Subject: Self-driving scrubber-dryer for station halls

Hello,

We build cleaning machines in our own workshop and sell them to cleaning contractors at railway stations and airports. They can't find staff for the night shift, so we want a floor scrubber-dryer that drives itself, without a seat. We plan 300 a year.

It should carry 90 litres of clean water and keep the dirty water apart from it. It should scrub and dry a path at least 600 mm wide at 1 m/s or more, and sweep close along a wall on one side. It must work for four hours on a charge at an average draw of 1,100 W. Our chargers are for 25.6 V nominal and give 25 A; recharging may take ten hours.

The halls have wet stone floors, detergent, ramps of 1 in 10, stairs and open platform edges. The machine has to get through a clear opening of 1,200 mm and into a lift 1,500 mm deep. It may stand 1,350 mm high at most, so that an attendant sees over it. The lift allows 450 kg for the machine with all the water it can hold.

People will walk in front of it. It must stop for them, and before any drop, with its power cut as well. IEC 63327 applies. When it is dead, one person must be able to push it away by a handle at the back, which has to take 400 N.

Cleaners should be able to take off the brushes and the squeegee without tools.

We aim at a works cost of 15,000 euros a machine, and can spend 80,000 euros on tooling for the whole product. Processes and suppliers are up to you.

Kind regards,
Head of product, cleaning machines

---

**What the ramp and the lift ask**

I start with mass. I allow 240 kg for the dry machine, 90 kg of clean water and 63 kg of dirty water, which makes 393 kg if somebody refills before draining. A ramp of 1 in 10 pulls back with 393 × 9.81 × 0.0995 = 384 N. Rolling at 2 percent adds 77 N, so the drive must give 461 N.

One driven and steered front wheel would need 461 × 0.125 = 58 N·m from a single gearmotor, and a steering drive beside it. I take two driven rear wheels of 250 mm and two castors in front. Each wheel then needs 29 N·m, and steering costs no extra axis. A 400 W motor at 3,000 rpm gives 1.27 N·m; through 30:1 that covers 30 N·m rated, with 60 at peak. At 84 rpm the machine runs at 1.1 m/s.

If each rear wheel carries a third of the weight, that is 1,285 N, 41.5 mm outside the outer bearing. The 25 mm axle sees 35 MPa there. The two 6205 bearings stand 33 mm apart, so the outer one takes 1,285 × 74.5 / 33 = 2,900 N, against a static rating of about 7,800 N.

The energy is 1,100 W × 4 h = 4,400 Wh. A lithium iron phosphate pack of 25.6 V and 180 Ah holds 4,608 Wh and weighs 42 kg. Lead-acid at about 35 Wh/kg would weigh 130 kg and bring the loaded machine to some 480 kg, over the lift's limit.

**Two brushes in a short wheelbase**

A single disc for a 600 mm path is 600 long. Between the squeegee's yoke, which ends 65 ahead of the axle, and the sweep of the castors there are less than 570 mm. Two 355 mm discs, 358 apart and skewed by 15 degrees, take 448 mm of length and clean 701 mm. Their paths overlap by 9, so no stripe stays between them.

The deck weighs about 25 kg by estimate, and two springs add some 40 N each, so a disc presses with about 162 N. With friction of 0.3 at a mean radius of 141 mm it needs 7 N·m. Its gearmotor gives 20, which leaves room for rough stone.

A self-locking actuator moves the deck 80 mm on two stainless tubes. Inside them the deck floats, 30 down and 15 up, for worn bristles and uneven floor. When it is lifted the float runs out first, which leaves 50 mm under new brushes. The deck also rolls 3 degrees on a fore-and-aft pin, so that a bump under one disc doesn't cock the rods. Two stops behind the deck take the knock of a low obstacle off the tubes. With worn brushes and the deck fully rolled, its low side can slip under its stop; the other side still meets its own. Whether the tubes bear that lopsided knock has to be worked out.

The side brush hangs on a hinged arm on the right and lies on the floor by its weight. It reaches about 45 mm beyond the squeegee's roller. No water is fed to it, so the last 180 mm beside the scrubbed path are swept but not washed.

**Getting the water up again**

The squeegee spans 970 mm, 134 more than the scrubbed path at each side. It trails from a pivot 40 ahead of the axle and swings 10 degrees each way, which keeps it clear of the tyres. The front blade is notched, the rear one is whole, and their curves meet at the tips and close the suction chamber. An actuator lifts the squeegee by a rope. With about 8 kg on a lever of 265 mm, two springs that press the blades down with 135 N on 31 mm, and the rope at 180, it pulls some 140 N of its 500.

**Where 90 litres go**

Under the shelf a tank can be 356 mm high. A plain box of 90 litres would take 0.25 m² of plan, just where the disc motors, the deck's lift and the battery stand. So the clean tank is a horseshoe round that bay, and forms the machine's lower body. It is HDPE, 8 mm thick.

A bag inside one common tank would give the dirty water the same 90 litres, but it would have to work under suction, and a tear would mix the two. I use a separate recovery tank on the shelf. The blower's 18 kPa loads its floor of 500 by 590 with 5,300 N, so it has 10 mm walls, three ribs in the floor and five on the walls. Whether these resist caving in as they creep is still to be calculated. What fits under the hood is about 63 litres. So the dirty tank may fill before the clean one is empty. That stays open: 27 litres more take about 100 mm of the 163 left in height, but bring the overfilled machine to some 447 kg, without the larger battery that ageing asks for, so the buyer has to say whether it may stop to drain.

**Pieces for 300 a year**

An injection mould for a hood this large would by itself break the tooling budget. Hood, console, lid and side panels are vacuum formed from ABS, 4 mm for the hood and 3 for the rest, with openings routed afterwards. Both tanks are rotationally moulded, which suits closed shapes with thick walls. These processes ask for draft and generous corners.

The frame is mostly S235, sawn or laser-cut, bent and welded, and needs no tools of its own: a 5 mm chassis plate on 40 × 40 × 3 rails, with six posts that carry a 4 mm aluminium shelf. Deck and shelf are 5052, to save mass. The wheel hubs are sand cast in A356 and turned. Blades and skirts are natural rubber, cut from sheet. Motors, actuators, brushes, castors, blower and sensors are bought.

The handle is a 30 × 2 mm steel tube on four posts. With 400 N midway between the upper two, 352 apart, it bends with 35 N·m, or 30 MPa. Two ribs, 52 deep and 5 thick, lead the push from the bulkhead to the rear posts. At their foot 400 N × 246 mm gives 22 MPa. At their upper ends, only 10 deep, 400 N × 54 mm gives 130 MPa if the 3 mm bulkhead takes nothing. A push at the grip's outer end puts 99 percent on one rib: 43 and 257 MPa, and S235 yields at 235. So the upper ends must be deeper, or the bulkhead's share proved.

**Seeing and stopping**

The navigation lidar stands on a mast above the hood, where it sees all round. The mast rises from the shelf, and the lidar stands in the opening of the plastic cover with 3 mm of air all round, so the hood can't tilt it. A full recovery tank bends the shelf and may use half of that gap, by estimate.

A safety relay drops two contactors in series, and spring-applied brakes close. They give 60 N·m a wheel, 960 N together. Down the ramp with both tanks full, 576 N remain, or 1.47 m/s². From 1.1 m/s, with 0.1 s of delay, that is 0.52 m. The front drop sensors look at the floor about 0.8 m ahead of the castor wheels, and the scanner's field is 0.9 m. Contact edges line the nose, the toe apron and both flanks ahead of the rear wheels. A key-locked pull handle frees both brakes for pushing, and switches keep the contactors open until the brake levers are home. Let go on the ramp, a full machine would then roll off with up to 384 − 77 = 307 N, so this handle must give way to a spring-return lever at the push handle, which frees the brakes only while it is held. It needs the key lock too, or a passer-by could hold the brakes open on a moving machine. The pull and travel that free both brakes with one hand, and the cables' way from the handle down past shelf and battery, have to be worked out.

Most leads rise through grommets in the shelf, with slack at the three lifts. The 25 A chargers set a 30 A socket and fuse, and the socket is dead until the charger's pilot contact closes a relay.

**Order of assembly, and getting back in**

The frame is welded and coated first. Wheels, clean tank, deck, squeegee arm and battery follow, then the shelf with its electronics, the recovery tank, the rear panel and the hood. Squeegee and brushes come last, as they come off first. The scrub discs hold by magnets, the side brush by a thumb screw, and the squeegee by two knobs and a push-on hose.

Deeper service is slow. The deck's actuator is reached only with the hood and recovery tank off. The battery comes out aft, after the rear panel and the squeegee's actuator.

**Check against the brief**

- Clean water, 90 litres: to be tested by filling to the upper float. Some 4 litres of it lie in the sumps behind the rear wheels, below the tap, and don't reach the brushes. Dirty water is kept apart: met, with the smaller tank named above.
- Path of 600 mm: met, 701. Speed of 1 m/s: the drive gives 1.1, but the braking test named below may force it under 1. Drying: to be tested.
- Sweeping along a wall: met on the right, dry only.
- Four hours at 1,100 W: met on paper by a new pack, with 5 percent to spare; draw and usable capacity to be tested. Ageing takes more than that, so the pack must grow.
- Recharging in ten hours: met, 180 / 25 = 7.2 h plus the tail of the charge.
- Ramp of 1 in 10: not shown, as 29 of 30 N·m rated, on the estimated mass and with squeegee and brushes lifted, leaves no margin. Overfilled tanks or scrubbing uphill draw on the peak torque; that and grip in the wet are to be tested.
- Wet floors and detergent: not shown. The traction motors, unlike the deck's, have no IP rating and need one; coating and plastics are to be tested in detergent.
- Opening of 1,200: met, 1,018, or about 1,060 with the squeegee swung out. Lift depth of 1,500: met as drawn, 1,280, or about 1,340 swung; to be checked again with the contact edge at the back. Height of 1,350: met, 1,187.
- 450 kg: open until the machine is weighed. It comes to 393 on the estimated dry mass, or about 420 if both tanks are overfilled, which leaves 30 for error, the larger battery and missing parts.
- Stopping for people and drops: met going forward on a dry floor, by calculation; missed for people behind it. At the back there are drop sensors and sonars but no contact edge, so reversing is held to 0.2 m/s. That, wet floors and IEC 63327 are to be tested. In the wet the tyres may slide on over an edge, so the safety relay must hold the forward speed to what a braking test on soapy stone, down the ramp, allows. No sensor tells it wet stone from dry, so this limit holds everywhere and may cost the 1 m/s. The back needs a contact edge on the safety relay that reaches past the squeegee but still lets it slide off aft without tools, and it will take some of the 160 mm left in the lift. A bar fixed high enough for the squeegee to pass under may meet a shin only after the squeegee has met the toes, so the edge's height and mounting have to be worked out. The model that follows has neither this edge nor the new brake lever nor that forward limit. All three hold up its release, and so does the braking test.
- 400 N on the handle: the tube holds by calculation, the ribs' upper ends not yet; the ribs' bolted feet, and the force to push the dead machine, are to be tested. Up the ramp a full machine takes 461 N, so it must be drained first; brushes and squeegee need a way up without power. Pushing it safely on a slope is missed, as the pull handle leaves the brakes open when the machine is let go.
- Brushes and squeegee off without tools: met.
- 300 a year: the processes are chosen for it.
- 15,000 and 80,000 euros: not costed. Formed covers, rotationally moulded tanks, laser-cut sheet and bought drives serve both, but a priced parts list and tool quotes are needed before release.

design.py (build123d, millimetres) builds the pieces and their assembly, and ends with product, the parts list, where each made piece names the folder of its shop programs. Its other words: bodies: what moves as one, the first standing still; joins: how the copies of a body hold; joints: a tree, each at 0 in the pose drawn; stops: copies that meet at the end of a range; couples: gears, screws, belts and cables; rolls: how it runs on the floor; springs: their two ends; cables: drawn only; order: each copy with the way it comes from, and how far; show: about six seconds of the product at work; along: threaded on before the wire is fixed; carries: the load of its use; yearly: how many are made in a year; spec: the ratings, loads, sizes and flows of such a product; drives: what moves each axis. Part 1 of 6:

FILE: design.py
"""Driverless scrubber-dryer. X to its right, Y forward, Z up; the origin is on the floor under the rear axle."""
import math
from functools import cache

from build123d import *


# ---------------------------------------------------------------- levels
AXLE_Z = 125
CHASSIS_Z, CHASSIS_T = 240, 5  # top of the chassis plate
UNDER_Z = CHASSIS_Z - CHASSIS_T
SEAM_Z = 600  # where the white hood meets the black tank
TANK_Z = SEAM_Z - 4  # the moulded tank may be 1 % over size, and still clears the hood's rim
POST_Z = SEAM_Z + 6  # the shelf lies on the posts
SHELF_T = 4
SHELF_Z = POST_Z + SHELF_T
CLEAR = {3: 3.4, 4: 4.5, 5: 5.5, 6: 6.6, 8: 9}  # ISO 273 medium
PITCH = {3: 0.5, 4: 0.7, 5: 0.8, 6: 1, 8: 1.25, 16: 2, 25: 1.5}
CLINCH = {4: (5.4, 7.9, 2), 5: (6.4, 8.7, 2), 6: (8.7, 11, 4)}  # hole, body, height of self-clinching nuts
WELD_NUT = {5: (7, 10, 4, 0.7), 8: (10.5, 14, 6.5, 0.9)}  # DIN 929: hole, across flats, height, height of the pilot
INSERT_D = 5  # heat-set insert M4
PIN_D, PIN_HOLE, PIN_PLAY, ROLL_PIN_D = 10, 10.2, 0.5, 5  # clevis pins, with their end play, and spring pins
POST_THREAD, SADDLE_THREAD = (8, 16), (6, 16)  # size and depth of the blind threads in the swing post and the handle's posts
RIVET_NUT_D = 7  # blind rivet nut M5

# ---------------------------------------------------------------- hood and its panels
CROWN_Y, HOOD_H, HOOD_T = 165, 447, 4
PLAN_FULL = 4.2  # 2 would be an ellipse
# From the crown: reach at the seam, lean, fullness of the top, fullness of the wall
FLANK, NOSE, TAIL = (430, 0.06, 3.9, 3.3), (720, 0.2, 4.8, 2), (520, 0.06, 2.8, 3.1)
PANEL_T, PANEL_GAP, GLUE_GAP = 3, 0.3, 0.05
PANEL_TOP = PANEL_T + PANEL_GAP
SCREEN_TILT = 18
CONSOLE = Plane((0, -117, 1035)).rotated((SCREEN_TILT, 0, 0))
CONSOLE_EDGE = [(0, -210, 2500), (250, -195, 12), (250, 298, 12), (0, 304, 2500)]  # right half: x, y, corner radius
CONSOLE_WINDOW = [(226, -256, 20), (226, 172, 30)]
CONSOLE_SWELL, SWELL_RISE, SWELL_BLEND = [(230, -205), (230, -60), (214, 63), (176, 200)], 3, 14  # the raised middle, seen from above
SCREEN, SCREEN_BODY, SCREEN_GLASS = (240, 160, 3), (222, 142, 34), (208, 130, 1)
LIGHT = Plane((0, -259, 935)).rotated((48, 0, 0))
LIGHT_SIZE, LIGHT_R, LIGHT_SCREW_X, LENS_PILOT = (440, 26, 10), 8, 209, (2.3, 7.5)
LIGHT_BOARD, LIGHT_LEAD_X = (396, 16, 1.6), -190
LIGHT_POCKET = (402, 18, 5, 3.5)  # length, width, depth, corner radius
LIDAR_Y, LIDAR_Z, LIDAR_D = 88, 1115, 103
PEDESTAL = Plane((0, LIDAR_Y, 1053))
LIDAR_GAP = 3  # all round in the pedestal, so that the mast leans and sways free of the hood
PEDESTAL_R, PEDESTAL_SCREW_R, PEDESTAL_BEND, PEDESTAL_HOLE_D, MAST_HOLE_D = 108, 101, 6, LIDAR_D + 2 * LIDAR_GAP, 110
PEDESTAL_CONE = (87, 59, 66)  # inside: radius at the foot and at the top, height
# Console fittings: x, y, pad diameter
FITTINGS = {"stop": (-170, 42, 46), "key": (180, -15, 34), "start": (-186, -81, 34), "pause": (-183, -148, 34), "wheel": (200, -128, 34)}
FITTING_D, PAD_RISE = 22, 5  # IEC 60947-5-1 panel devices
CONSOLE_SCREWS = [(239, -160), (239, 15), (239, 172)]
CONSOLE_TAIL_SCREW_Y = -283
RAIL_FEET = [(-266, -92), (-272, -190)]
LID = Plane((0, 410, 1040)).rotated((-5, 0, 0))
PULL_Y, PULL = 468, (80, 40, 7)  # the finger pocket
LID_EDGE = [(306, -203, 15), (306, 190, 210), (0, 212, 1200)]
LID_WINDOW = [(282, 228, 20), (282, 582, 190), (0, 603, 1200)]
HINGE_X, HINGE_AXIS, HINGE_LEAF_Y, HINGE_PITCH, LEAF_T, LEAF_GAP = 70, (628, 984), (656, 586), 24, 4, 0.35
NECK_R, NECK_ANGLES = (44, 47), (143, 232)  # the hinge's gooseneck
POD_TILT = 30
POD = Plane((400, 0, 830), (0, 1, 0), (math.cos(math.radians(POD_TILT)), 0, math.sin(math.radians(POD_TILT))))
POD_EDGE = [(172, -212, 6), (364, -212, 6), (290, -55, 700), (70, 208, 110), (-100, 200, 250), (-228, 142, 38), (-110, 35, 600), (85, -118, 600)]
POD_LEAD = (22, 900, 40)  # y, z and diameter of the way for the radar's lead
POD_SCREWS = [(-75, 180), (57, 186), (217, 12), (20, -46)]
POD_FACE, POD_FACE_SIZE, POD_BLEND = Plane((418, 22, 915), (0, 1, 0), (1, 0, 0.15)), (76, 60), 75
HANDLE_D, HANDLE_Y, HANDLE_Z, HANDLE_X, HANDLE_BEND, HANDLE_WALL = 30, -309, 864, (-307, 224), 76, 2
GROOVE_X, GROOVE_Z, GROOVE_FLARE = (-342, -274, 236), (808, 888), 28  # the groove leaves the fingers 35 under the grip and 40 behind it
LEDGE_T, LEDGE_FALL, LEDGE_X, LEDGE_SCREWS = 2, 4, (-240, 229), [(-215, 830), (0, 830), (215, 830)]
GRIP_D, GRIP_X, BUFFER_RING_D, COLLAR_L, COLLAR_Z, TETHER_RISE = 36, (35, 165), 40, 20, (612, 750), 36
CAP_PIN = (23, 18)  # the end cap's pin: from the handle's axis and from its end
HANDLE_POST_X, HANDLE_POST_Z = 176, (735, 650)
NOTCH, LINER_Y, LINER_T = (124, 97, 21), -318, 6
LINER_PLAY = 0.3  # at each side of the printed liner, for its scatter; the glue fills it
TAB_X, HOOD_SCREW_Z, HOOD_SCREW_Y, NOSE_SCREW_X = 180, 622, (190, 330), 60
FASCIA_Y, FASCIA_SIZE, FASCIA_BLEND, FORM_DRAFT, VISOR = 885, (230, 256), 170, 3, (200, 44, 2, 16)  # the cameras' flat in the nose
FASCIA = Plane((0, FASCIA_Y, SEAM_Z), (-1, 0, 0), (0, math.cos(math.radians(FORM_DRAFT)), math.sin(math.radians(FORM_DRAFT))))
CHIN_Y = FASCIA_Y - 3  # under the visor the nose is formed upright, as the seat of its two screws
CAMERA_Z, CAMERA_X, CAMERA, LENSES, LENS_PORT_D = 680, 52, (90, 25, 25), (-28, 0, 28), 22

# ---------------------------------------------------------------- clean water tank, which is the black body
TANK_WALL, TANK_EDGE, TANK_DRAFT = 8, 18, 0.6
HAUNCH_X, SIDE_X, SIDE_BLEND = 434, 426, 900
TANK_PLAN = [(0, -366, 0), (394, -328, 212), (HAUNCH_X, -60, 900), (HAUNCH_X, 520, 0), (368, 864, 220), (0, 888, 2000)]
CREASE = ((140, SEAM_Z), (370, CHASSIS_Z), 35)  # y, z of its two ends, and the width of its ramp
BAY_X, BAY_Y, BAY_R, BAY_DRAFT = 262, 750, 90, 1
SUMP_Z, ARCH_R = 140, 140
TANK_SCREWS, TANK_INSERT_D = [(368, 200), (368, 440), (225, 800)], 20
FILL_TILT, FILL_D, FILL_L, FILL_DIP, FUNNEL = 17, 50, 368, 25, (80, 50)
FILL = Plane((-332, 420, TANK_Z)).rotated((0, FILL_TILT, 0))
FUNNEL_PLACE = Pos(FILL.offset(FILL_L).origin)  # the filler neck stands upright on the pipe's mitred end
FULL_Z, FREEBOARD = 490, 60  # the level of 90 litres, and the room that it has to lean in turns and on slopes
OVERFLOW, OVERFLOW_D, OVERFLOW_Z = (-350, 300), 32, (215, FULL_Z + FREEBOARD)  # a standpipe vents the tank, and spills an overfill under the chassis
FEED_Y, BARB_H = 572, 50  # the feed line hangs under the chassis, where a hand reaches it
OUTLET, TAP_DROP, PORT_D = (-356, 484), CHASSIS_T + BARB_H, 25  # the tap in the tank's floor
BUNG, CLEAN_FLOAT = (325, -225), (350, 480)
TANK_PAD, TANK_PADS = (30, 30, POST_Z - TANK_Z), [*[(350, y) for y in HOOD_SCREW_Y], (NOSE_SCREW_X, 820)]  # foam under the shelf's fingers takes up the tank's scatter

# ---------------------------------------------------------------- recovery tank and blower
RECOVERY_AT, RECOVERY, RECOVERY_EDGE = (68, 420), (500, 590, 360, 60), 25  # width, length, height, corner radius
RECOVERY_NOSE = (98, 30, 40)  # its top falls away under the lid's hinges: from y, degrees, radius
RECOVERY_DRAFT, RECOVERY_WALL = 1, 10  # against the blower's 18 kPa
# Ribs, sunk into its floor and raised on its walls: length, width, depth, lean of the flanks, and the y of each
FLOOR_RIB, WALL_RIB, RIB_BLEND = (400, 70, 40, 15, (-125, 0, 125)), (280, 66, 20, 45, (-120, 80)), (14, 8)  # outside and inside radius
# Four cleats hold it to the shelf, from above: on its rear, front and twice on its left wall. With the hood off it lifts out, and opens the bay.
CLEATS, CLEAT_Z, CLEAT_REACH, CLEAT_W = (60, 132, -190, 220), 45, 22, 30
HATCH_AT, HATCH, COVER, COVER_STUD_X, COLLAR_H = (-18, -60), (260, 180, 20), (350, 250, 40), 147, 30
COVER_T, GASKET_T, GASKET_SQUEEZE = 10, 5, 1.5
BASKET, BASKET_T, BASKET_PLAY, BASKET_HOOK, SIEVE = (140, 166, 135), 1, 7, 14, (4, 10)  # the slots' width and pitch
HOSE_D, PIPE_WALL, CUFF_D, CUFF_L = 38, 3, 46, 25
PIPES, PIPE_Y, PIPE_L, PIPE_GRIP = [(-48, 925), (190, 925)], 70, 244, 22  # x, z of the inlet and of the air outlet, whose clip lies under the hatch
INLET_Y = RECOVERY_AT[1] + HATCH_AT[1] - BASKET[1] / 2 - 4 - PIPE_L  # the inlet ends just behind the basket's mouth
DRAIN_AT, DRAIN_WAY, DIRTY_FLOAT = (-110, 185), (72, 120, 8), (-105, 176)
ELBOW_DROP, ELBOW_REACH = 42, 55
COLLAR_D = HOSE_D - 0.08  # the float cage's slit collar, as its clip draws it shut
CLEAN_STEM, DIRTY_STEM = 330, 124  # float switches; the dirty one trips at 63 litres, 15 mm before the ball shuts off the air
FULL_FLOAT = TANK_Z - FULL_Z + 30  # the clean one's upper float, which tells when to stop filling
BLOWER_AT, BLOWER_SKEW, BLOWER_LUG_R, BLOWER_TURN, MOUNT_H = (PIPES[1][0], -10), -15, 88, 100, 20
BLOWER_H, EXHAUST, SPIGOT_L = 83, (52, -90, 43), 20
BLOWER_PLACE = Location((*BLOWER_AT, SHELF_Z + MOUNT_H), (0, 0, BLOWER_SKEW))
EXHAUST_RUN, MUFFLER_Z = 40, (195, SHELF_Z)
VENT_AT, VENT_D = tuple((BLOWER_PLACE * Pos(EXHAUST[0], EXHAUST[1] - EXHAUST_RUN, 0)).position)[:2], 50  # the damp exhaust leaves under the chassis

# ---------------------------------------------------------------- well under the lid
# It is bonded into the hood, and sealed round the hatch's collar and the filler neck. What is spilt runs forward to a trough, and down a pipe to the floor.
WELL_Z, WELL_DRAFT, WELL_BEND, WELL_GAP, TROUGH_DROP = 980, 5, 6, 0.15, 37  # top of its floor
WELL = Plane((0, RECOVERY_AT[1], WELL_Z)).rotated((0, 180, 0))  # it is formed upside down
WELL_FLOOR, WELL_FLANGE = [(276, -215, 30), (276, 250, 165)], 30
WELL_SEAL, WELL_SQUEEZE = (8, 12, 10), 3  # foam ring: its distance from the collar, width, thickness
DOWN_PIPE, DOWN_PIPE_Z, DOWN_PIPE_HOLE, SPOUT = (-206, 597), (205, 930), HOSE_D + 3, (20, 2, 30)

# ---------------------------------------------------------------- frame
FRAME_X, FRAME_TAIL_X, FRAME_TAIL_Y = 415, 255, -302
FRAME_NOSE_X, FRAME_NOSE_Y, FRAME_NOSE_R = 345, 880, 180
RAIL, RAIL_X, RAIL_Y = (40, 3, 6), 305, (-72, 770)  # side, wall, corner radius
CROSS_RAIL_Y, CROSS_RAIL_L = (95, 642), 2 * RAIL_X - RAIL[0]
POST, POST_CAP_T = (30, 3, 6), 8
POSTS = [(150, FRAME_TAIL_Y + POST[0] / 2), (240, 95), (150, 728)]
POST_L = POST_Z - POST_CAP_T - CHASSIS_Z
AXLE_PLATE_T, AXLE_PLATE_R = 8, 70
FLANGE_X = RAIL_X + RAIL[0] / 2 + AXLE_PLATE_T
TOWER_T, LUG_T, LUG_GAP, LUG_DROP = 4, 5, 21, 20
BAND_T, BAND_Y, BAND_Z = 3, 668, 130
EDGE, TOE_X, TOE_Z = (25, 40), 205, 40  # depth and height of the contact edges; the apron that keeps feet from the casters
SCAN_WINDOW, SCAN_Z = (260, 20, 8), 185
# The drop sensors see the floor 665 away: 815 ahead of the casters, and 85 outside the tyres
NOSE_TAPER = math.atan2(FRAME_X - FRAME_NOSE_X, FRAME_NOSE_Y - BAND_Y)
NOSE_CENTRE = (FRAME_NOSE_X - FRAME_NOSE_R * math.tan(math.pi / 4 - NOSE_TAPER / 2), FRAME_NOSE_Y - FRAME_NOSE_R)  # of the bumper's corner
DROP_DIP, DROP_EYE, DROP_BACK, DROP_WINDOW_D = 18, 19, 30, 22  # the beam's dip; how far it starts under the chassis and behind the bumper
DROP_RAYS, REAR_DROP = [(150, NOSE_CENTRE[1], 0), (*NOSE_CENTRE, 22)], (32, -170, 140)  # x, y, and the turn outward from straight ahead
SILL_T, SILL_Y, SILL_Z = 2, (150, 665), BAND_Z
CHARGE_AT, RELEASE_AT, HORN_AT = (560, 180), (205, 186), (400, 186)  # y, z in the left sill
SILL_EDGE, SILL_LEAD_Y = (20, 30), 645  # depth and height of the contact edges on the flanks, which lead in a turn
SILL_SCREWS = [(398, 175), (398, 410), (398, 645)]
SONAR_D, SONAR_HOLE = 18, 18.5  # M18 x 1
SONAR_NOSE, SONAR_SILL, SONAR_TAIL = [(100, 213), (195, 213)], (640, 175), (185, 445)
GROMMET_D, GROMMETS, SLOT = 28, [(241, 505), (208, 708)], (56, 30, 10)  # ways for the leads
SLOTS = [Pos(-15, 500, 0), Location((155, -135, 0), (0, 0, 90))]
EDGE_LEADS = [(190, z + EDGE[1] / 2) for z in (BAND_Z, TOE_Z)]
SHELF_X, SHELF_Y = 285, (-328, 770)
SERVICE_WINDOW = (324, 380, 40, 52, 455)  # under the recovery tank, over the deck's and the side brush's actuator: size, radius, x, y
WINDOW, WINDOWS, HOSE_WAY, HOSE_WAY_AT, SCANNER_WAY = (180, 50, 15), [(72, -178), (-160, -178)], (60, 54, 24), (PIPES[0][0], -281), (-244, 690)  # ways through the shelf
BULKHEAD_Y, BULKHEAD_T, BULKHEAD_SCREWS = -250, 3, [(45, -224), (225, -224)]
RIB_X, RIB, RIB_FOOT = 168, (52, 192, 5), (46, 55, 8)  # the bulkhead's ribs: depth, height, thickness; their feet: width, depth, thickness
MAST_D, MAST_WALL, MAST_FOOT_T, MAST_TOP, MAST_SCREW_Z = 30, 2, 5, 1085, 1070
MAST_SCREWS, MAST_HOLE, LIDAR_SCREW_R, MOUNT_T, LIDAR_LEAD = (60, 40), 6.2, 38, 12, (-32, 16)
CAMERA_Y, CAMERA_FOOT_Y = 848, 738

# ---------------------------------------------------------------- rear panel
REAR_T, REAR_X, REAR_Z, REAR_BROW = 2, (259, 266), (150, 599), (34, 535, 565)  # the brow: how far it stands out, and its slope's two heights
REAR_SCREWS = [(238, 164), (POSTS[0][0], 505)]  # x, z
HOSE_COVER_W, HOSE_COVER_Z, HOSE_COVER_SCREW = 144, 250, (50, 282)
DRAIN_X, DRAIN_Z, DRAIN_OUT, DRAIN_L = -230, 495, 27, 255
DRAIN_BALL, DRAIN_BORE, DRAIN_TURN = 40, 26, 90

# ---------------------------------------------------------------- wheels; z runs outward from the axle plate
TYRE_D, RIM_D, WHEEL_Z = 250, 220, (41, 101)
BEARING, BEARING_Z = (25, 52, 15), (-11, 22)  # 6205
PILOT_D, DRIVE_SCREW_R, HOUSING_FLANGE, HOUSING_END = 70, 50, (124, 10), 46
HUB_Z, AXLE_ENDS, AXLE_COLLAR_D, WHEEL_WASHER_T, CAP_D = (48, 82), (-60, 106), 40, 6, 56
CAP_GROOVE = (52.8, 10, 12.6)  # squeezes the O-ring 52 x 2 by a fifth: diameter, from, to
WHEEL_KEY, DRIVE_KEY = (8, 7, 25, 4, 62), (6, 6, 22, 3.5, -40)  # DIN 6885: width, height, length, seat depth, place
RELEASE_STROKE, LEVER_L, LEVER_ANGLE = 10, 38, 15  # one handle frees both brakes through Bowden cables
CASTER_AT, CASTER_H, CASTER_D, CASTER_TRAIL, CASTER_HOLES = (125, 735), 155, 125, 38, (80, 60)

# ---------------------------------------------------------------- scrub deck and its lift
DECK_Y, DECK_Z, DECK_T, DECK_X, DECK_HALF, DECK_LIP = 296, 76, 4, 361, 188, 40
DECK_END_W, DECK_SIDE_L = 400, 210
DISC_PITCH, DISC_SKEW = 358, 15  # the left disc leads, so that their paths overlap by 9
DISC_D, DISC_TOP, DISC_SCREW_R, DISC_PIN_R = 355, 50, 62, 43
SKIRT_T, STRAP_T, SKIRT_SCREW_Z, SIDE_SCREW_PITCH, FRONT_SCREWS = 3, 2, 52, 170, (-180, 0, 180)
GUTTER_R, NOZZLE_ANGLE, NOZZLE_BARB = 90, 60, (14, 36)  # a nozzle over each brush's gutter; its barb's height and reach
GUTTER, WATER_HOLE_D, BRISTLE_R = (24, 12), 8, 105  # width and depth; the gutter's holes open just inside the ring of bristles
KEEPER, MAGNET_SEAT = (110, 2), (12.1, 3)
DECK_STROKE, DECK_FLOAT, DECK_ROLL = 80, (-30, 15), 3  # it sinks for 20 of bristle wear and 10 of floor
DRAG_EDGES, DRAG_GAP, DRAG_Z = (-196, -120), 2, 45  # the deck's right and left shoulder, and the stops behind them
TUBE_X, TUBE_D, TUBE_WALL, TUBE_Z, ROD_D = 60, 30, 2, (145, 425), 16
DECK_BEAM, ROD_SEAT, BUFFER, BUFFER_X, BUFFER_PRELOAD = (160, 50, 30), 25, (20, 10), 25, 0.5
ROLL_Z = DECK_Z + 2 * DECK_T + BUFFER[1] - BUFFER_PRELOAD + DECK_BEAM[2] / 2
CLAMP_Z, GUIDE_Z, GUIDE_D, GUIDE_HOLE = 272, 377, 36, 36.4
GUIDE_GROOVE = (34, -7.2, -5.3)  # DIN 471: diameter, from, to
FOOT_L, PISTON_L, PLUG_L, LOCATING_HOLE = 60, 10, 20, 5.2
PISTON_Z = TUBE_Z[0] + FOOT_L - DECK_FLOAT[0]
DECK_SPRING = (2, 24, TUBE_Z[1] - PLUG_L - PISTON_Z - PISTON_L)  # wire, outside, fitted length
CLAMP, CLAMP_BORE, CLAMP_SCREW_X, CLAMP_SLIT, LEAD_IN = (186, 46, 20), TUBE_D + 0.1, 84, 5, 1
ACTUATOR_BASE = 110  # eye to eye when shut, less the stroke
DECK_EYE_Z = CLAMP_Z + ACTUATOR_BASE + 2 * DECK_STROKE
DECK_TOWER = (98, 100)  # half width inside, depth

# ---------------------------------------------------------------- side brush
SIDE_D, SIDE_H, SIDE_TILT = 330, 74, (4, 3)  # it leans forward and outward, so its leading arc sweeps inward
SIDE_LEAN = math.radians(math.hypot(*SIDE_TILT))
SIDE = Plane(Location((371, 580, SIDE_H * math.cos(SIDE_LEAN) + SIDE_D / 2 * math.sin(SIDE_LEAN)), (-SIDE_TILT[0], SIDE_TILT[1], 0)))
SIDE_HUB_R, SIDE_PIN_Z, SIDE_GEAR_Z, SIDE_SCREWS = 55, 11, (30, 84), (44, 50)  # only bristles stand out of the body
SIDE_HINGE, SIDE_EYE_X, SIDE_ROPE_AT = (-233, 54), -145, (229, 585)
SIDE_PULL, SIDE_LIFT = (-8, 12), 8  # the actuator's travel from touch-down, and the angle that it lifts; run right out, it lets the brush sink 20
SIDE_STROKE = SIDE_PULL[1] - SIDE_PULL[0]

# ---------------------------------------------------------------- squeegee; radii run from its centre of curvature
CURVE_Y, BEAM_R, BEAM_W, BEAM_Z, BEAM_T, BEAM_X = 460, 802, 50, (17, 50), 3, 465
FRONT_R = 1100  # the front blade's flatter curve meets the rear blade at the tips, and shuts the chamber
FRONT_Y = CURVE_Y - BEAM_R + BEAM_W + FRONT_R
# Front, then rear
BLADE_T, BLADE_ANGLE, WALL_ANGLE, BLADE_SCREW_STEP = (3, 4), (26, 37), (24, 34), (9, 12)
BLADE_SCREWS, BLADE_SCREW_Z, BLADE_STRAP_Z = [[step * (k - 2.5) for k in range(6)] for step in BLADE_SCREW_STEP], 36, (26, 48)
NOTCH_ANGLES, BLADE_NOTCH, PORT_WALL, PORT_L = (-18, -9, -3, 3, 9, 18), (6, 20), 1.5, 36
WALL_Z, BLADE_Z = (BEAM_Z[0], BEAM_Z[1] - BEAM_T), (0, BEAM_Z[1] - 0.5)
# Curved strips: inner radius, thickness, heights, angle to each side, angles and diameter of the holes
BANDS = {
    "Front wall": (FRONT_R, BEAM_T, WALL_Z, WALL_ANGLE[0], BLADE_SCREWS[0], WELD_NUT[5][0]),
    "Rear wall": (BEAM_R - BEAM_T, BEAM_T, WALL_Z, WALL_ANGLE[1], BLADE_SCREWS[1], WELD_NUT[5][0]),
    "Front blade": (FRONT_R - BLADE_T[0], BLADE_T[0], BLADE_Z, BLADE_ANGLE[0], BLADE_SCREWS[0], CLEAR[5]),
    "Rear blade": (BEAM_R, BLADE_T[1], BLADE_Z, BLADE_ANGLE[1], BLADE_SCREWS[1], CLEAR[5]),
    "Front strap": (FRONT_R - BLADE_T[0] - STRAP_T, STRAP_T, BLADE_STRAP_Z, WALL_ANGLE[0], BLADE_SCREWS[0], CLEAR[5]),
    "Rear strap": (BEAM_R + BLADE_T[1], STRAP_T, BLADE_STRAP_Z, WALL_ANGLE[1], BLADE_SCREWS[1], CLEAR[5]),
}
PORT_R, KNOB_AT, LEVEL_AT, ROLLER_AT, TRAILER_AT = BEAM_R - BEAM_W / 2, (97, -317), (189, -297), (445, -215), (370, -335)
ROLLER_D, ROLLER_H, TRAILER_D, TRAILER_TRAIL, TRAILER_TAB_T = 82, 25, 35, 20, 8
TRAILER_H, TRAILER_STEM = 45, 45  # screwed 5 up or down in its tab, the castor sets how far the blades bend
SWING_Y, SWING, LIFT_Y, LIFT_Z = 40, 10, -35, 98
YOKE_W, YOKE_Y, YOKE_Z, YOKE_BORE, JOURNAL_D = 50, (-90, 25), (60, 114), 26, 20  # the screw under it stays 4 higher than the toe edge
SHIMS, SHIM_T = 3, 2  # moved from under the yoke to over it, they lower the hinge and press the blades' tips down
JOURNAL_Z = YOKE_Z[0] - 2.2 - SHIMS * SHIM_T
BARREL_D, BARREL_L, ROLL_HOLE, SQUEEGEE_ROLL = 20, 30, 12.2, 2.5  # the arm's pin rolls with a barrel, as far as the yoke's wide holes let it
STOP_R, STOP_D, STOP_DEPTH = 38, 16, 24  # the pin that ends the swing
SWING_POST_D, GUSSET_T, GUSSET_Z = 36, 8, (130, 220)
ARM_T, ARM_X, ARM_BUSH_D, EAR = 4, 31, 14, 13  # the deck's and the side arm's hinges are the same
DOUBLER, DOUBLER_Y = (46, 100, 6), -228
SPRING_X, SPRING_Y, SPRING_Z = 44, (-22, -258), (68, 40)  # at the yoke and at the arm
SPRING_RUN = Vector(0, SPRING_Y[1] - SPRING_Y[0], SPRING_Z[1] - SPRING_Z[0])
ARM_SPRING = (2, 14, round(SPRING_RUN.length - 8.9, 1))  # wire, outside, fitted length
ROPE_Y, ROPE_TOP_Z = -215, 430
ROPE_PULL, LIFT_ANGLE = (-20, 40), 12.5  # the actuator's travel from touch-down, and the angle that it lifts; run right out, it lets the blades sink 33, or 20 at full swing
ROPE_STROKE = ROPE_PULL[1] - ROPE_PULL[0]
ROPE_TOWER, TOWER_SCREWS = (21, 40, 55), (22, 44)  # half width inside, depth, reach of the foot; its screws' pitch and reach

# ---------------------------------------------------------------- electrics
# To take the battery out aft between the rear posts: lay the rear panel aside, pull the suction hose off the squeegee, unhook the rope and lift out the squeegee's
# actuator with its towers (four screws, one plug), then take off the battery's own leads and its two rear straps. All other leads run over or beside its way.
BATTERY, BATTERY_Y, BATTERY_LEDGE, TRAY_T, BATTERY_STRAP_X = (250, 340, 290), 30, (12, 20), 2, 80
TRAY_WINDOW = (170, 100, 30, 0, -95)
BATTERY_SCREW_PITCH = BATTERY[1] + 2 * BATTERY_LEDGE[0] + 28
ISOLATOR_AT, ISOLATOR_REACH = (8, 648), 90  # x, z in the bulkhead; its knob stands in the hood's notch
BOX_AT, BOX, BOX_T, BOX_MOUNTS = (-165, -78), (190, 126, 44), 2, (120, 70)
BOARD, BOARD_HOLES, STANDOFF_H = (160, 100, 1.6), (150, 90), 10
SOCKET_Y, VOLTS = 40, 25.6
# Plugs along the controller board's rear and front edge, by their x
REAR_SOCKETS = {"front sonars": -64, "pump": -53, "valve": -43, "side brush": -32, "side lift": -17, "deck lift": 0, "squeegee lift": 17, "rear sonars": 32, "drives": 45, "supply": 60}
FRONT_SOCKETS = {"light": -66, "horn": -56, "pause": -46, "start": -35, "computer": -24, "battery": -10, "dirty level": 4, "key": 16, "handwheel": 30, "safety": 46, "clean level": 62}
FOOT_T, SCANNER_FOOT_T = 3, 4  # the scanner's screws end 1 under the tank
FUSE_PLATE, FUSE_Z, FUSE_X = (118, 70), 375, {"Load fuse": 184, "Charge fuse": 212, "Control fuse": 240}  # the branch fuses face the rear panel, just over their taps
FUSE_Y, CONTACTOR_Y = POSTS[0][1] + POST[0] / 2, -222
# Bought units on a foot with two screws: where each stands, and the screws' pitch
UNITS = {
    "Main fuse": ([Pos(-180, -190, CHASSIS_Z)], 66),
    **{name: ([Location((x, FUSE_Y, FUSE_Z), (90, 0, 90))], 42) for name, x in FUSE_X.items()},
    "Key relay": ([Pos(-180, -130, CHASSIS_Z)], 66),
    "Charge relay": ([Pos(-200, 30, CHASSIS_Z)], 56),
    "Converter": ([Pos(-185, -55, CHASSIS_Z)], 76),
    "Contactor": ([Location((x, CONTACTOR_Y, CHASSIS_Z), (0, 0, 90)) for x in (225, 163)], 72),
    "Strainer": ([Location((-255, FEED_Y, UNDER_Z), (180, 0, 90))], 76),
    "Pump": ([Location((-90, FEED_Y, UNDER_Z), (180, 0, 90)) * Pos(45, 0, 0)], 170),
    "Water valve": ([Location((26, FEED_Y, UNDER_Z), (180, 0, 90))], 54),
    "Front scanner": ([Location((0, 842, UNDER_Z), (180, 0, 0))], 98),
    "Drop sensor": ([Location((side * x, y, UNDER_Z), (180, 0, side * turn)) * Pos(0, DROP_BACK - FRAME_NOSE_R, 0) for x, y, turn in DROP_RAYS for side in (1, -1)], 40),
    "Rear drop sensor": ([Location((side * REAR_DROP[0], REAR_DROP[1], UNDER_Z), (180, 0, side * REAR_DROP[2])) for side in (1, -1)], 40),
    "Traction drive": ([Location((150, BULKHEAD_Y + BULKHEAD_T, 765), (-90, 0, 0))], 176),
    "Cleaning drive": ([Location((-175, BULKHEAD_Y + BULKHEAD_T, 765), (-90, 0, 0))], 176),
    "Computer": ([Pos(-135, 62, SHELF_Z)], 156),
    "Safety relay": ([Location((45, -88, SHELF_Z), (0, 0, 90))], 106),
    "Inertial unit": ([Pos(0, 0, SHELF_Z)], 56),
}
ON_CHASSIS = ["Main fuse", "Key relay", "Charge relay", "Converter", "Contactor", "Strainer", "Pump", "Water valve", "Front scanner"]
UNDER_CHASSIS, ON_BULKHEAD, ON_SHELF = ["Drop sensor", "Rear drop sensor"], ["Traction drive", "Cleaning drive"], ["Computer", "Safety relay", "Inertial unit"]


# ================================================================ sketching aids
def both(points):
    """Points of the right side, then their twins on the left."""
    return [(side * p[0], *p[1:]) for side in (1, -1) for p in points]


def whole(half):
    """The corners of a symmetric outline from those of its right half."""
    return [*half, *[(-c[0], *c[1:]) for c in reversed(half) if c[0]]]


def outline(corners):
    """A face from corners (x, y) or (x, y, radius)."""
    if sum(a[0] * b[1] - a[1] * b[0] for a, b in zip(corners, [*corners[1:], corners[0]])) < 0:
        corners = corners[::-1]
    face = Face(Wire.make_polygon([c[:2] for c in corners]))
    for x, y, *radius in corners:
        if any(radius):
            face = face.fillet_2d(radius[0], [min(face.vertices(), key=lambda v: math.hypot(v.X - x, v.Y - y))])
    return face


def oblong(w, h, r=0, x=0, y=0):
    return outline([(x + i * w / 2, y + j * h / 2, r) for i, j in ((1, -1), (1, 1), (-1, 1), (-1, -1))])


def disc(d, x=0, y=0):
    return Face(Wire.make_circle(d / 2, Plane((x, y, 0))))


def slot(length, width, x=0):
    """A round-ended slot along X."""
    a, b = ([(x + side * (length - width) / 2, -side * width / 2), (x + side * length / 2, 0), (x + side * (length - width) / 2, side * width / 2)] for side in (1, -1))
    return Face(Wire([Edge.make_three_point_arc(*a), Edge.make_line(a[2], b[0]), Edge.make_three_point_arc(*b), Edge.make_line(b[2], a[0])]))


def half_section(corners):
    """The face (radius, z) that a round piece is revolved from."""
    return Plane.XZ * outline(corners)


def strip(path, t, r=None):
    """The section of a bent sheet that lies to the left of a path; r is the inside radius, one thickness if left out."""
    r, path = r or t, [Vector(p) for p in path]
    ways = [(b - a).normalized() for a, b in zip(path, path[1:])]
    near, far = [], []
    for p, a, b in zip(path, [ways[0], *ways], [*ways, ways[-1]]):
        turn, q = a.cross(b).Z, p + Vector(UP).cross(a + b) * (t / (1 + a.dot(b)))
        radii = (0, 0) if abs(turn) < 1e-9 else (r + t, r) if turn > 0 else (r, r + t)
        near.append((p.X, p.Y, radii[0]))
        far.append((q.X, q.Y, radii[1]))
    return outline(near + far[::-1])


def bow(r0, r1, angle):
    """A curved band behind the origin, reaching the angle to each side."""
    arcs = [[polar(r, a - 90) for a in (-angle, 0, angle)] for r in (r1, r0)]
    return Face(Wire([Edge.make_three_point_arc(*arcs[0]), Edge.make_line(arcs[0][2], arcs[1][2]), Edge.make_three_point_arc(*arcs[1][::-1]), Edge.make_line(arcs[1][0], arcs[0][0])]))


def polar(r, angle):
    return r * math.cos(math.radians(angle)), r * math.sin(math.radians(angle))


def ring(r, count, start=0):
    return [polar(r, start + 360 * k / count) for k in range(count)]


def grid(dx, dy, x=0, y=0):
    return [(x + i * dx / 2, y + j * dy / 2) for i in ((-1, 1) if dx else (0,)) for j in ((-1, 1) if dy else (0,))]


def facing(point, way, x_dir=None):
    """A place at the point, whose Z points that way."""
    way = Vector(way).normalized()
    x_dir = Vector(x_dir or (FORE if abs(way.X) > 0.8 else RIGHT))
    return Location(Plane(point, x_dir - way * x_dir.dot(way), way))


def bore(places, d, depth):
    """Holes in the part being built, reaching depth to each side of their places."""
    with Locations(*places):
        Cylinder(d / 2, 2 * depth, mode=Mode.SUBTRACT)


def pit(places, d, depth):
    """Blind drilled holes along -Z of their places, with the drill's point."""
    drill = Solid.revolve(half_section([(0, 1), (d / 2, 1), (d / 2, -depth), (0, -depth - 0.3 * d)]), 360, Axis.Z)
    add([place * drill for place in places], mode=Mode.SUBTRACT)


def tap_drill(size, depth):
    """Diameter and depth of the hole under a blind thread."""
    return round(size - PITCH[size] + 0.01, 1), depth + math.ceil(2.5 * PITCH[size])


def blind_thread(places, size, depth):
    pit(places, *tap_drill(size, depth))
    for place in places:
        rod(size, -depth, 0, place, Mode.SUBTRACT)


def rod(d, z0, z1, at=Location(), mode=Mode.ADD):
    """A round feature from z0 to z1 along the Z of a place."""
    extrude(at * Pos(0, 0, z0) * disc(d), z1 - z0, mode=mode)


def groove(d, z0, z1):
    """A turned groove, down to a diameter."""
    revolve(half_section([(d / 2, z0), (d / 2 + 8, z0), (d / 2 + 8, z1), (d / 2, z1)]), Axis.Z, mode=Mode.SUBTRACT)


def pad(face, z0, z1, at=Location(), mode=Mode.ADD):
    """A sketch extruded from z0 to z1 along the Z of a place."""
    extrude(at * Pos(0, 0, z0) * face, z1 - z0, dir=at.z_axis.direction, mode=mode)


def level(points, z, way=(0, 0, 1)):
    """Places at one height, which look up or down."""
    return [facing((x, y, z), way) for x, y in points]


def across(points, y, way):
    """Places (x, z) on a wall across the robot."""
    return [facing((x, y, z), way) for x, z in points]


def moved(places, z, flip=False):
    """Places shifted along their own Z, and turned over if flip."""
    return [place * Location((0, 0, z), (180 * flip, 0, 0)) for place in places]


def each(places, inner):
    return [place * one for place in places for one in inner]


def feet(names, z=0):
    """The screw places of bought units."""
    return [at for name in names for at in each(UNITS[name][0], level(grid(UNITS[name][1], 0), z))]


UP, DOWN, RIGHT, LEFT, FORE, AFT = (0, 0, 1), (0, 0, -1), (1, 0, 0), (-1, 0, 0), (0, 1, 0), (0, -1, 0)
CUT = Mode.SUBTRACT
SIDE_VIEW, REAR_VIEW = Location(Plane.YZ), Location(Plane.XZ)  # sketches (y, z) that run along X, and (x, z) that run aft


# ================================================================ the hood's surface
def dome(x, y, z):
    """Negative inside the hood's outer face, positive outside."""
    y, z = y - CROWN_Y, z - SEAM_Z
    end = NOSE if y > 0 else TAIL
    u, v = abs(x / (FLANK[0] - FLANK[1] * z)), abs(y / (end[0] - end[1] * z))
    share = v * v / (u * u + v * v + 1e-12)
    top, wall = (FLANK[k] + (end[k] - FLANK[k]) * share for k in (2, 3))
    return (u**PLAN_FULL + v**PLAN_FULL) ** (top / PLAN_FULL) + (max(z, 0) / HOOD_H) ** wall - 1


def slope(x, y, z):
    return [(dome(x + a, y + b, z + c) - dome(x - a, y - b, z - c)) / 0.2 for a, b, c in ((0.1, 0, 0), (0, 0.1, 0), (0, 0, 0.1))]


def reach(start, way):
    """How far a ray from inside runs to the hood's outer face."""
    (x, y, z), (a, b, c), near, far = start, way, 0, 900
    while far - near > 1e-4:
        s = (near + far) / 2
        near, far = (s, far) if dome(x + a * s, y + b * s, z + c * s) < 0 else (near, s)
    return near


def on_hood(start, way, lift=0.0):
    """The place, square to the hood and lift above it, where a ray from inside comes out."""
    point = Vector(start) + Vector(way) * reach(start, way)
    normal = Vector(slope(*point)).normalized()
    return facing(point + normal * lift, normal)


def on_top(x, y, lift=0.0):
    return on_hood((x, y, SEAM_Z), UP, lift)


def under(solid, face):
    """What lies under a face that runs right through a solid."""
    return min(solid.split(face, Keep.ALL), key=lambda s: s.center().Z)


def lofted(sections):
    """The face through rows of points."""
    return Shell.make_loft([Wire([Edge.make_spline(row, parameters=list(range(1, len(row) + 1)))]) for row in sections]).face()


def padded(p, way, pads):
    """A point of a surface, moved that way by each pad (plane, size, corner radius, blend) that raises a flat out of it."""
    for flat, (w, h), r, blend in pads:
        rise = way * ((flat.origin - p).dot(flat.z_dir) / way.dot(flat.z_dir))
        q = p + rise - flat.origin
        away = math.hypot(max(abs(q.dot(flat.x_dir)) - w / 2 + r, 0), max(abs(q.dot(flat.y_dir)) - h / 2 + r, 0)) - r
        s = min(max(1 - away / blend, 0), 1)
        p += rise * (s * s * (3 - 2 * s))
    return p


@cache
def hood_body(inset, skirt=0):
    """The solid within the hood's face, less inset, from skirt below the seam upward; z = 0 at the seam."""
    steps, snout = [1.08 * (k / 22 - 1) for k in range(45)], (FASCIA.offset(1), FASCIA_SIZE, 30, FASCIA_BLEND)

    def outer(u, v):
        p = on_hood((0, CROWN_Y, SEAM_Z), Vector(2 * u * FLANK[0], 2 * v * 600, (1 - u * u - v * v) * HOOD_H).normalized()).position
        return padded(p, FASCIA.z_dir, [snout] * (v > 0)) - (0, 0, SEAM_Z)

    def point(u, v):
        p = outer(u, v)
        return p - (outer(u + 1e-3, v) - p).cross(outer(u, v + 1e-3) - p).normalized() * inset

    block = Solid.make_box(1000, 1400, 600, Plane((-500, -440, -skirt)))
    body = under(block, lofted([[point(u, v) for u in steps] for v in steps]))
    for y, way in ((FASCIA_Y, FASCIA.z_dir), (CHIN_Y, FORE)):
        body = body.split(Plane((0, y, 0), z_dir=way).offset(-inset), Keep.BOTTOM)
    return body


def panel_faces(plane, edge, pads, step, lift=lambda p: PANEL_TOP):
    """Upper and lower face of a panel that follows the hood, lift above it, in the panel's own plane."""
    box, way = edge.bounding_box(), plane.z_dir
    spread = lambda a, b: [a + step * k for k in range(-3, round((b - a) / step) + 4)]

    def point(u, v):
        start = plane.from_local_coords((u, v, -260))
        p = start + way * reach(start, way)
        return plane.to_local_coords(padded(p + Vector(slope(*p)).normalized() * lift(p), way, pads))

    net = [[point(u, v) for u in spread(box.min.X, box.max.X)] for v in spread(box.min.Y, box.max.Y)]
    normal = lambda j, i: (net[j][i + 1] - net[j][i - 1]).cross(net[j + 1][i] - net[j - 1][i]).normalized()
    rows, columns = range(1, len(net) - 1), range(1, len(net[0]) - 1)
    return [lofted([[net[j][i] - normal(j, i) * t for i in columns] for j in rows]) for t in (0, PANEL_T)]


def panel(edge, faces):
    """The sheet between two faces, trimmed to an outline."""
    prism = Solid.extrude(Pos(0, 0, -200) * edge, (0, 0, 400))
    return max(under(prism, faces[0]).split(faces[1], Keep.ALL), key=lambda s: s.center().Z)


def leaning(plane):
    """A plane's lean without its place."""
    return Pos(-plane.origin) * Location(plane)


def within(plane, places):
    """Places on the robot, measured in a panel's plane."""
    return each([Location(plane).inverse()], places)


FITTING_AT = {name: on_top(x, y, PANEL_TOP + PAD_RISE) for name, (x, y, _) in FITTINGS.items()}


def console_lift(p):
    """The console's height over a point of the hood: its middle rises in a soft step."""
    corners = [Vector(c) for c in whole(CONSOLE_SWELL)]
    inside = min((b - a).normalized().cross(p - a).Z for a, b in zip(corners, corners[1:] + corners[:1]))
    s = min(max(inside / SWELL_BLEND, 0), 1)
    return PANEL_TOP + SWELL_RISE * s * s * (3 - 2 * s)


@cache
def console_faces():
    pads = [(CONSOLE, (SCREEN[0] + 14, SCREEN[1] + 14), 14, 34), (LIGHT, (LIGHT_SIZE[0] + 6, LIGHT_SIZE[1] + 12), 12, 20), (PEDESTAL, (2 * PEDESTAL_R,) * 2, PEDESTAL_R, 25)]
    pads += [(Plane(FITTING_AT[name]), (d, d), d / 2, 16) for name, (_, _, d) in FITTINGS.items()]
    return panel_faces(CONSOLE, outline(whole(CONSOLE_EDGE)), pads, 6, console_lift)


@cache
def lid_faces():
    return panel_faces(LID, outline(whole(LID_EDGE)), [], 16)


@cache
def pod_faces():
    return panel_faces(POD, outline(POD_EDGE), [(POD_FACE, POD_FACE_SIZE, 25, POD_BLEND)], 10)


# ================================================================ hood, panels and handle
CONSOLE_SEATS = [on_top(x, y) for x, y in [*both(CONSOLE_SCREWS), (0, CONSOLE_TAIL_SCREW_Y)]]
POD_LEFT = Plane((-POD.origin.X, 0, POD.origin.Z), AFT, (-POD.z_dir.X, 0, POD.z_dir.Z))
POD_SEATS = [on_hood(plane.from_local_coords((side * u, v, -150)), plane.z_dir) for side, plane in ((1, POD), (-1, POD_LEFT)) for u, v in POD_SCREWS]
FLANK_SEATS = [on_hood((0, y, HOOD_SCREW_Z), way) for way in (RIGHT, LEFT) for y in HOOD_SCREW_Y]
TAB_SEATS = [on_hood((x, 0, HOOD_SCREW_Z), AFT) for x in (TAB_X, -TAB_X)]
NOSE_SEATS = across(both([(NOSE_SCREW_X, HOOD_SCREW_Z)]), CHIN_Y, FORE)
VISOR_AT = Location(FASCIA) * Pos(0, CAMERA_Z - SEAM_Z, 0)
RIM_SEATS = FLANK_SEATS + TAB_SEATS + NOSE_SEATS
RAIL_SEATS = [on_top(x, y) for x, y in RAIL_FEET]
PEDESTAL_SEATS = each([Location(PEDESTAL)], level(ring(PEDESTAL_SCREW_R, 4, 45), 0))
PULL_AT = on_top(0, PULL_Y, PANEL_TOP)
HINGES = [Pos(x, *HINGE_AXIS) for x in (HINGE_X, -HINGE_X)]
LEAF_PLACES = [HINGES[0].inverse() * on_top(HINGE_X, y, inner - LEAF_GAP) for y, inner in zip(HINGE_LEAF_Y, (-HOOD_T, PANEL_GAP))]
LEAVES = [facing(at.position, (0, *tuple(at.z_axis.direction)[1:])) for at in LEAF_PLACES]
LEAF_THREADS = each(LEAVES[:1], level(grid(HINGE_PITCH, 0), 0))
HINGE_SEATS = each(HINGES, moved(LEAF_THREADS, HOOD_T + LEAF_GAP + 0.1))
LENS_PORTS = [VISOR_AT * Pos(x + lens, 0, 0) for x in (CAMERA_X, -CAMERA_X) for lens in LENSES]

HOOD_HOLES = [
    (LENS_PORTS, LENS_PORT_D),
    (CONSOLE_SEATS + POD_SEATS + HINGE_SEATS + RAIL_SEATS, INSERT_D),
    (RIM_SEATS, CLEAR[5]),
    ([on_hood((0, *POD_LEAD[:2]), way) for way in (RIGHT, LEFT)], POD_LEAD[2]),
]


def notch(side=0, crown=0, foot=-14):
    """The notch's outline, set in by so much at its sides and at its crown."""
    w, h, r = NOTCH
    return outline(whole([(w / 2 - side, foot), (w / 2 - side, h - crown, r - crown)]))


def rear_openings():
    """The L-shaped groove of the handle and the notch, in x and height over the seam."""
    (outer, inner, end), (low, high) = GROOVE_X, (z - SEAM_Z for z in GROOVE_Z)
    channel = [(outer - GROOVE_FLARE, -14), (inner, -14), (inner, low, LEDGE_X[0] - inner), (end, low, end - LEDGE_X[1]), (end, high, 8), (outer, high, HANDLE_BEND + 25)]
    return outline(channel), notch()


@cache
def make_hood():
    outside, inside, down = hood_body(0), hood_body(HOOD_T, 12), Pos(0, 0, -SEAM_Z)
    prism = lambda place, face, z0, z1: Solid.extrude(place * Pos(0, 0, z0) * face, place.z_axis.direction * (z1 - z0))
    with BuildPart() as hood:
        add(outside)
        add(inside, mode=CUT)
        add([
            *[prism(Location(), outline(whole(window)), 250, 500) for window in (CONSOLE_WINDOW, LID_WINDOW)],
            *[prism(REAR_VIEW, face, 150, 400) for face in rear_openings()],
        ], mode=CUT)
        for places, d in HOOD_HOLES:
            bore(each([down], places), d, 8)
    return hood.part


CONSOLE_HOLES = [
    (FITTING_AT.values(), FITTING_D + 0.5),
    (CONSOLE_SEATS, CLEAR[4]),
    ([*PEDESTAL_SEATS, Location(LIGHT) * Pos(LIGHT_LEAD_X, 0, 0)], INSERT_D),
    (each([Location(LIGHT)], level(grid(2 * LIGHT_SCREW_X, 0), 0)), CLEAR[3]),
]


def console_windows():
    return {"screen": oblong(SCREEN_BODY[0] + 1, SCREEN_BODY[1] + 1, 6), "mast": disc(MAST_HOLE_D, 0, CONSOLE.to_local_coords(PEDESTAL.origin).Y)}


def pull_window():
    return oblong(PULL[0], PULL[1] + 1, PULL[2], 0, LID.to_local_coords(PULL_AT.position).Y)


@cache
def make_console():
    sheet = panel(outline(whole(CONSOLE_EDGE)), console_faces())
    with BuildPart() as console:
        add(sheet)
        for window in console_windows().values():
            pad(window, -100, 10, mode=CUT)
        for places, d in CONSOLE_HOLES:
            bore(within(CONSOLE, places), d, 8)
    return console.part


@cache
def make_lid():
    sheet = panel(outline(whole(LID_EDGE)), lid_faces())
    with BuildPart() as lid:
        add(sheet)
        pad(pull_window(), -20, 30, mode=CUT)
    return lid.part


@cache
def well_faces():
    """The two faces of the well's flange, which lies against the hood's inside."""
    faces = panel_faces(LID, oblong(720, 600, 0, 0, 20), [], 16, lambda p: -HOOD_T - WELL_GAP)
    return [Location(WELL).inverse() * Location(LID) * face for face in faces]


def well_outline(out):
    return outline(whole([(x + out, y + math.copysign(out, y), r + out) for x, y, r in WELL_FLOOR]))


def well_windows():
    return {"collar": Pos(WELL.to_local_coords(Vector(*RECOVERY_AT, WELL_Z) + HATCH_AT)) * round_collar(WELL_SEAL[0]),
            "filler neck": disc(FUNNEL[0] + 3, *tuple(WELL.to_local_coords(FUNNEL_PLACE.position))[:2])}


def round_collar(out):
    return oblong(COVER[0] + 2 * out, COVER[1] + 2 * out, COVER[2] + out)


def well_plug(blank, t=0):
    """What fills the well's wet side, out of a blank; with a thickness, the same with the sheet on it."""
    y, fall, blend = RECOVERY_NOSE
    brink, foot = (v - t * math.tan(math.radians(fall / 2)) for v in (y, y + TROUGH_DROP / math.tan(math.radians(fall))))
    floor = outline([(-300, -99), (300, -99), (300, TROUGH_DROP + t), (foot, TROUGH_DROP + t, WELL_BEND + t), (brink, t, blend - t), (-300, t)])
    with BuildPart() as plug:
        add(drafted(well_outline(t + 80 * math.tan(math.radians(WELL_DRAFT))), -80, 60, WELL_DRAFT))
        pad(floor, -400, 400, SIDE_VIEW, Mode.INTERSECT)
        fillet([e for e in sharp_edges(plug.part) if e.center().Z > -10], PANEL_T + t)
        add(blank, mode=Mode.INTERSECT)
        add(under(blank, well_faces()[t > 0]))
        fillet([e for e in sharp_edges(plug.part, 30) if well_outline(15).is_inside(tuple(e @ 0.5)[:2])], WELL_BEND - t)
    return plug.part


SPOUT_AT = Pos(*DOWN_PIPE, WELL_Z - TROUGH_DROP)


@cache
def make_well():
    blanks = [Solid.extrude(Pos(0, 0, -100 - k) * well_outline(WELL_FLANGE + k), (0, 0, 250)) for k in (0, 5)]
    dry, wet = well_plug(blanks[0], PANEL_T), well_plug(blanks[1])
    with BuildPart() as well:
        add(dry)
        add(wet, mode=CUT)
        for window in well_windows().values():
            pad(window, -1, PANEL_T + 1, mode=CUT)
        bore(within(WELL, [SPOUT_AT]), SPOUT[0], 5)
    return well.part


@cache
def make_well_spout():
    return tube(*SPOUT[:2], -SPOUT[2], 0)


@cache
def make_well_seal():
    out, width, t = WELL_SEAL
    with BuildPart() as seal:
        pad(round_collar(out + width), 0, t)
        pad(round_collar(out), 0, t, mode=CUT)
    return seal.part


@cache
def make_right_pod():
    sheet = panel(outline(POD_EDGE), pod_faces())
    with BuildPart() as pod:
        add(sheet)
        bore(within(POD, POD_SEATS[:len(POD_SCREWS)]), CLEAR[4], 8)
        bore(within(POD, FLANK_SEATS[:2]), CLEAR[5], 8)
    return pod.part


@cache
def make_left_pod():
    return mirror(make_right_pod(), Plane.YZ)


def pedestal_line(reach_out):
    """The pedestal's inside in radius and height, from the axis outward."""
    foot, top, height = PEDESTAL_CONE
    return [(0, height), (top, height), (foot, 0), (reach_out, 0)]


@cache
def make_pedestal():
    with BuildPart() as pedestal:
        revolve(Plane.XZ * strip(pedestal_line(PEDESTAL_R), PANEL_T, PEDESTAL_BEND), Axis.Z)
        rod(PEDESTAL_HOLE_D, 30, 90, mode=CUT)
        bore(ring(PEDESTAL_SCREW_R, 4, 45), CLEAR[4], 5)
    return pedestal.part


@cache
def make_light_lens():
    length, width, height = LIGHT_SIZE
    with BuildPart() as lens:
        pad(oblong(length, width, LIGHT_R), 0, height)
        pad(oblong(*LIGHT_POCKET[:2], LIGHT_POCKET[3]), 0, LIGHT_POCKET[2], mode=CUT)
        pit(level(grid(2 * LIGHT_SCREW_X, 0), 0, DOWN), *LENS_PILOT)
    return lens.part


@cache
def make_visor():
    with BuildPart() as visor:
        pad(oblong(*VISOR[:2], VISOR[3]), 0, VISOR[2])
    return visor.part


@cache
def make_light_board():
    with BuildPart() as board:
        pad(oblong(*LIGHT_BOARD[:2]), 0, LIGHT_BOARD[2])
    return board.part


@cache
def make_lid_pull():
    w, h, r = PULL
    with BuildPart() as pull:
        pad(oblong(w + 8, h + 8, r), 0, 1.5)
        pad(oblong(w - 0.6, h - 0.6, r), -20, 0)
        pad(oblong(w - 5, h - 5, r - 2), -18, -1, mode=CUT)
        pad(oblong(w - 5, h - 13, r - 2, 0, 4), -1, 2, mode=CUT)  # leaves a lip for the fingers
    return pull.part


@cache
def make_hood_tab():
    with BuildPart() as tab:
        pad(outline([(-18, 0), (9, 0), (9, 13, 9), (-18, 13, 9)]), -42, 42, SIDE_VIEW)
        bore([(0, 0)], CLEAR[5], 20)
        rod(10.5, 7, 20, mode=CUT)
    return tab.part


LEDGE_PLACE = Location((0, round(on_hood((0, 0, GROOVE_Z[0]), AFT).position.Y), GROOVE_Z[0]), (LEDGE_FALL, 0, 0))
LEDGE_SEATS = across(LEDGE_SCREWS, BULKHEAD_Y, AFT)
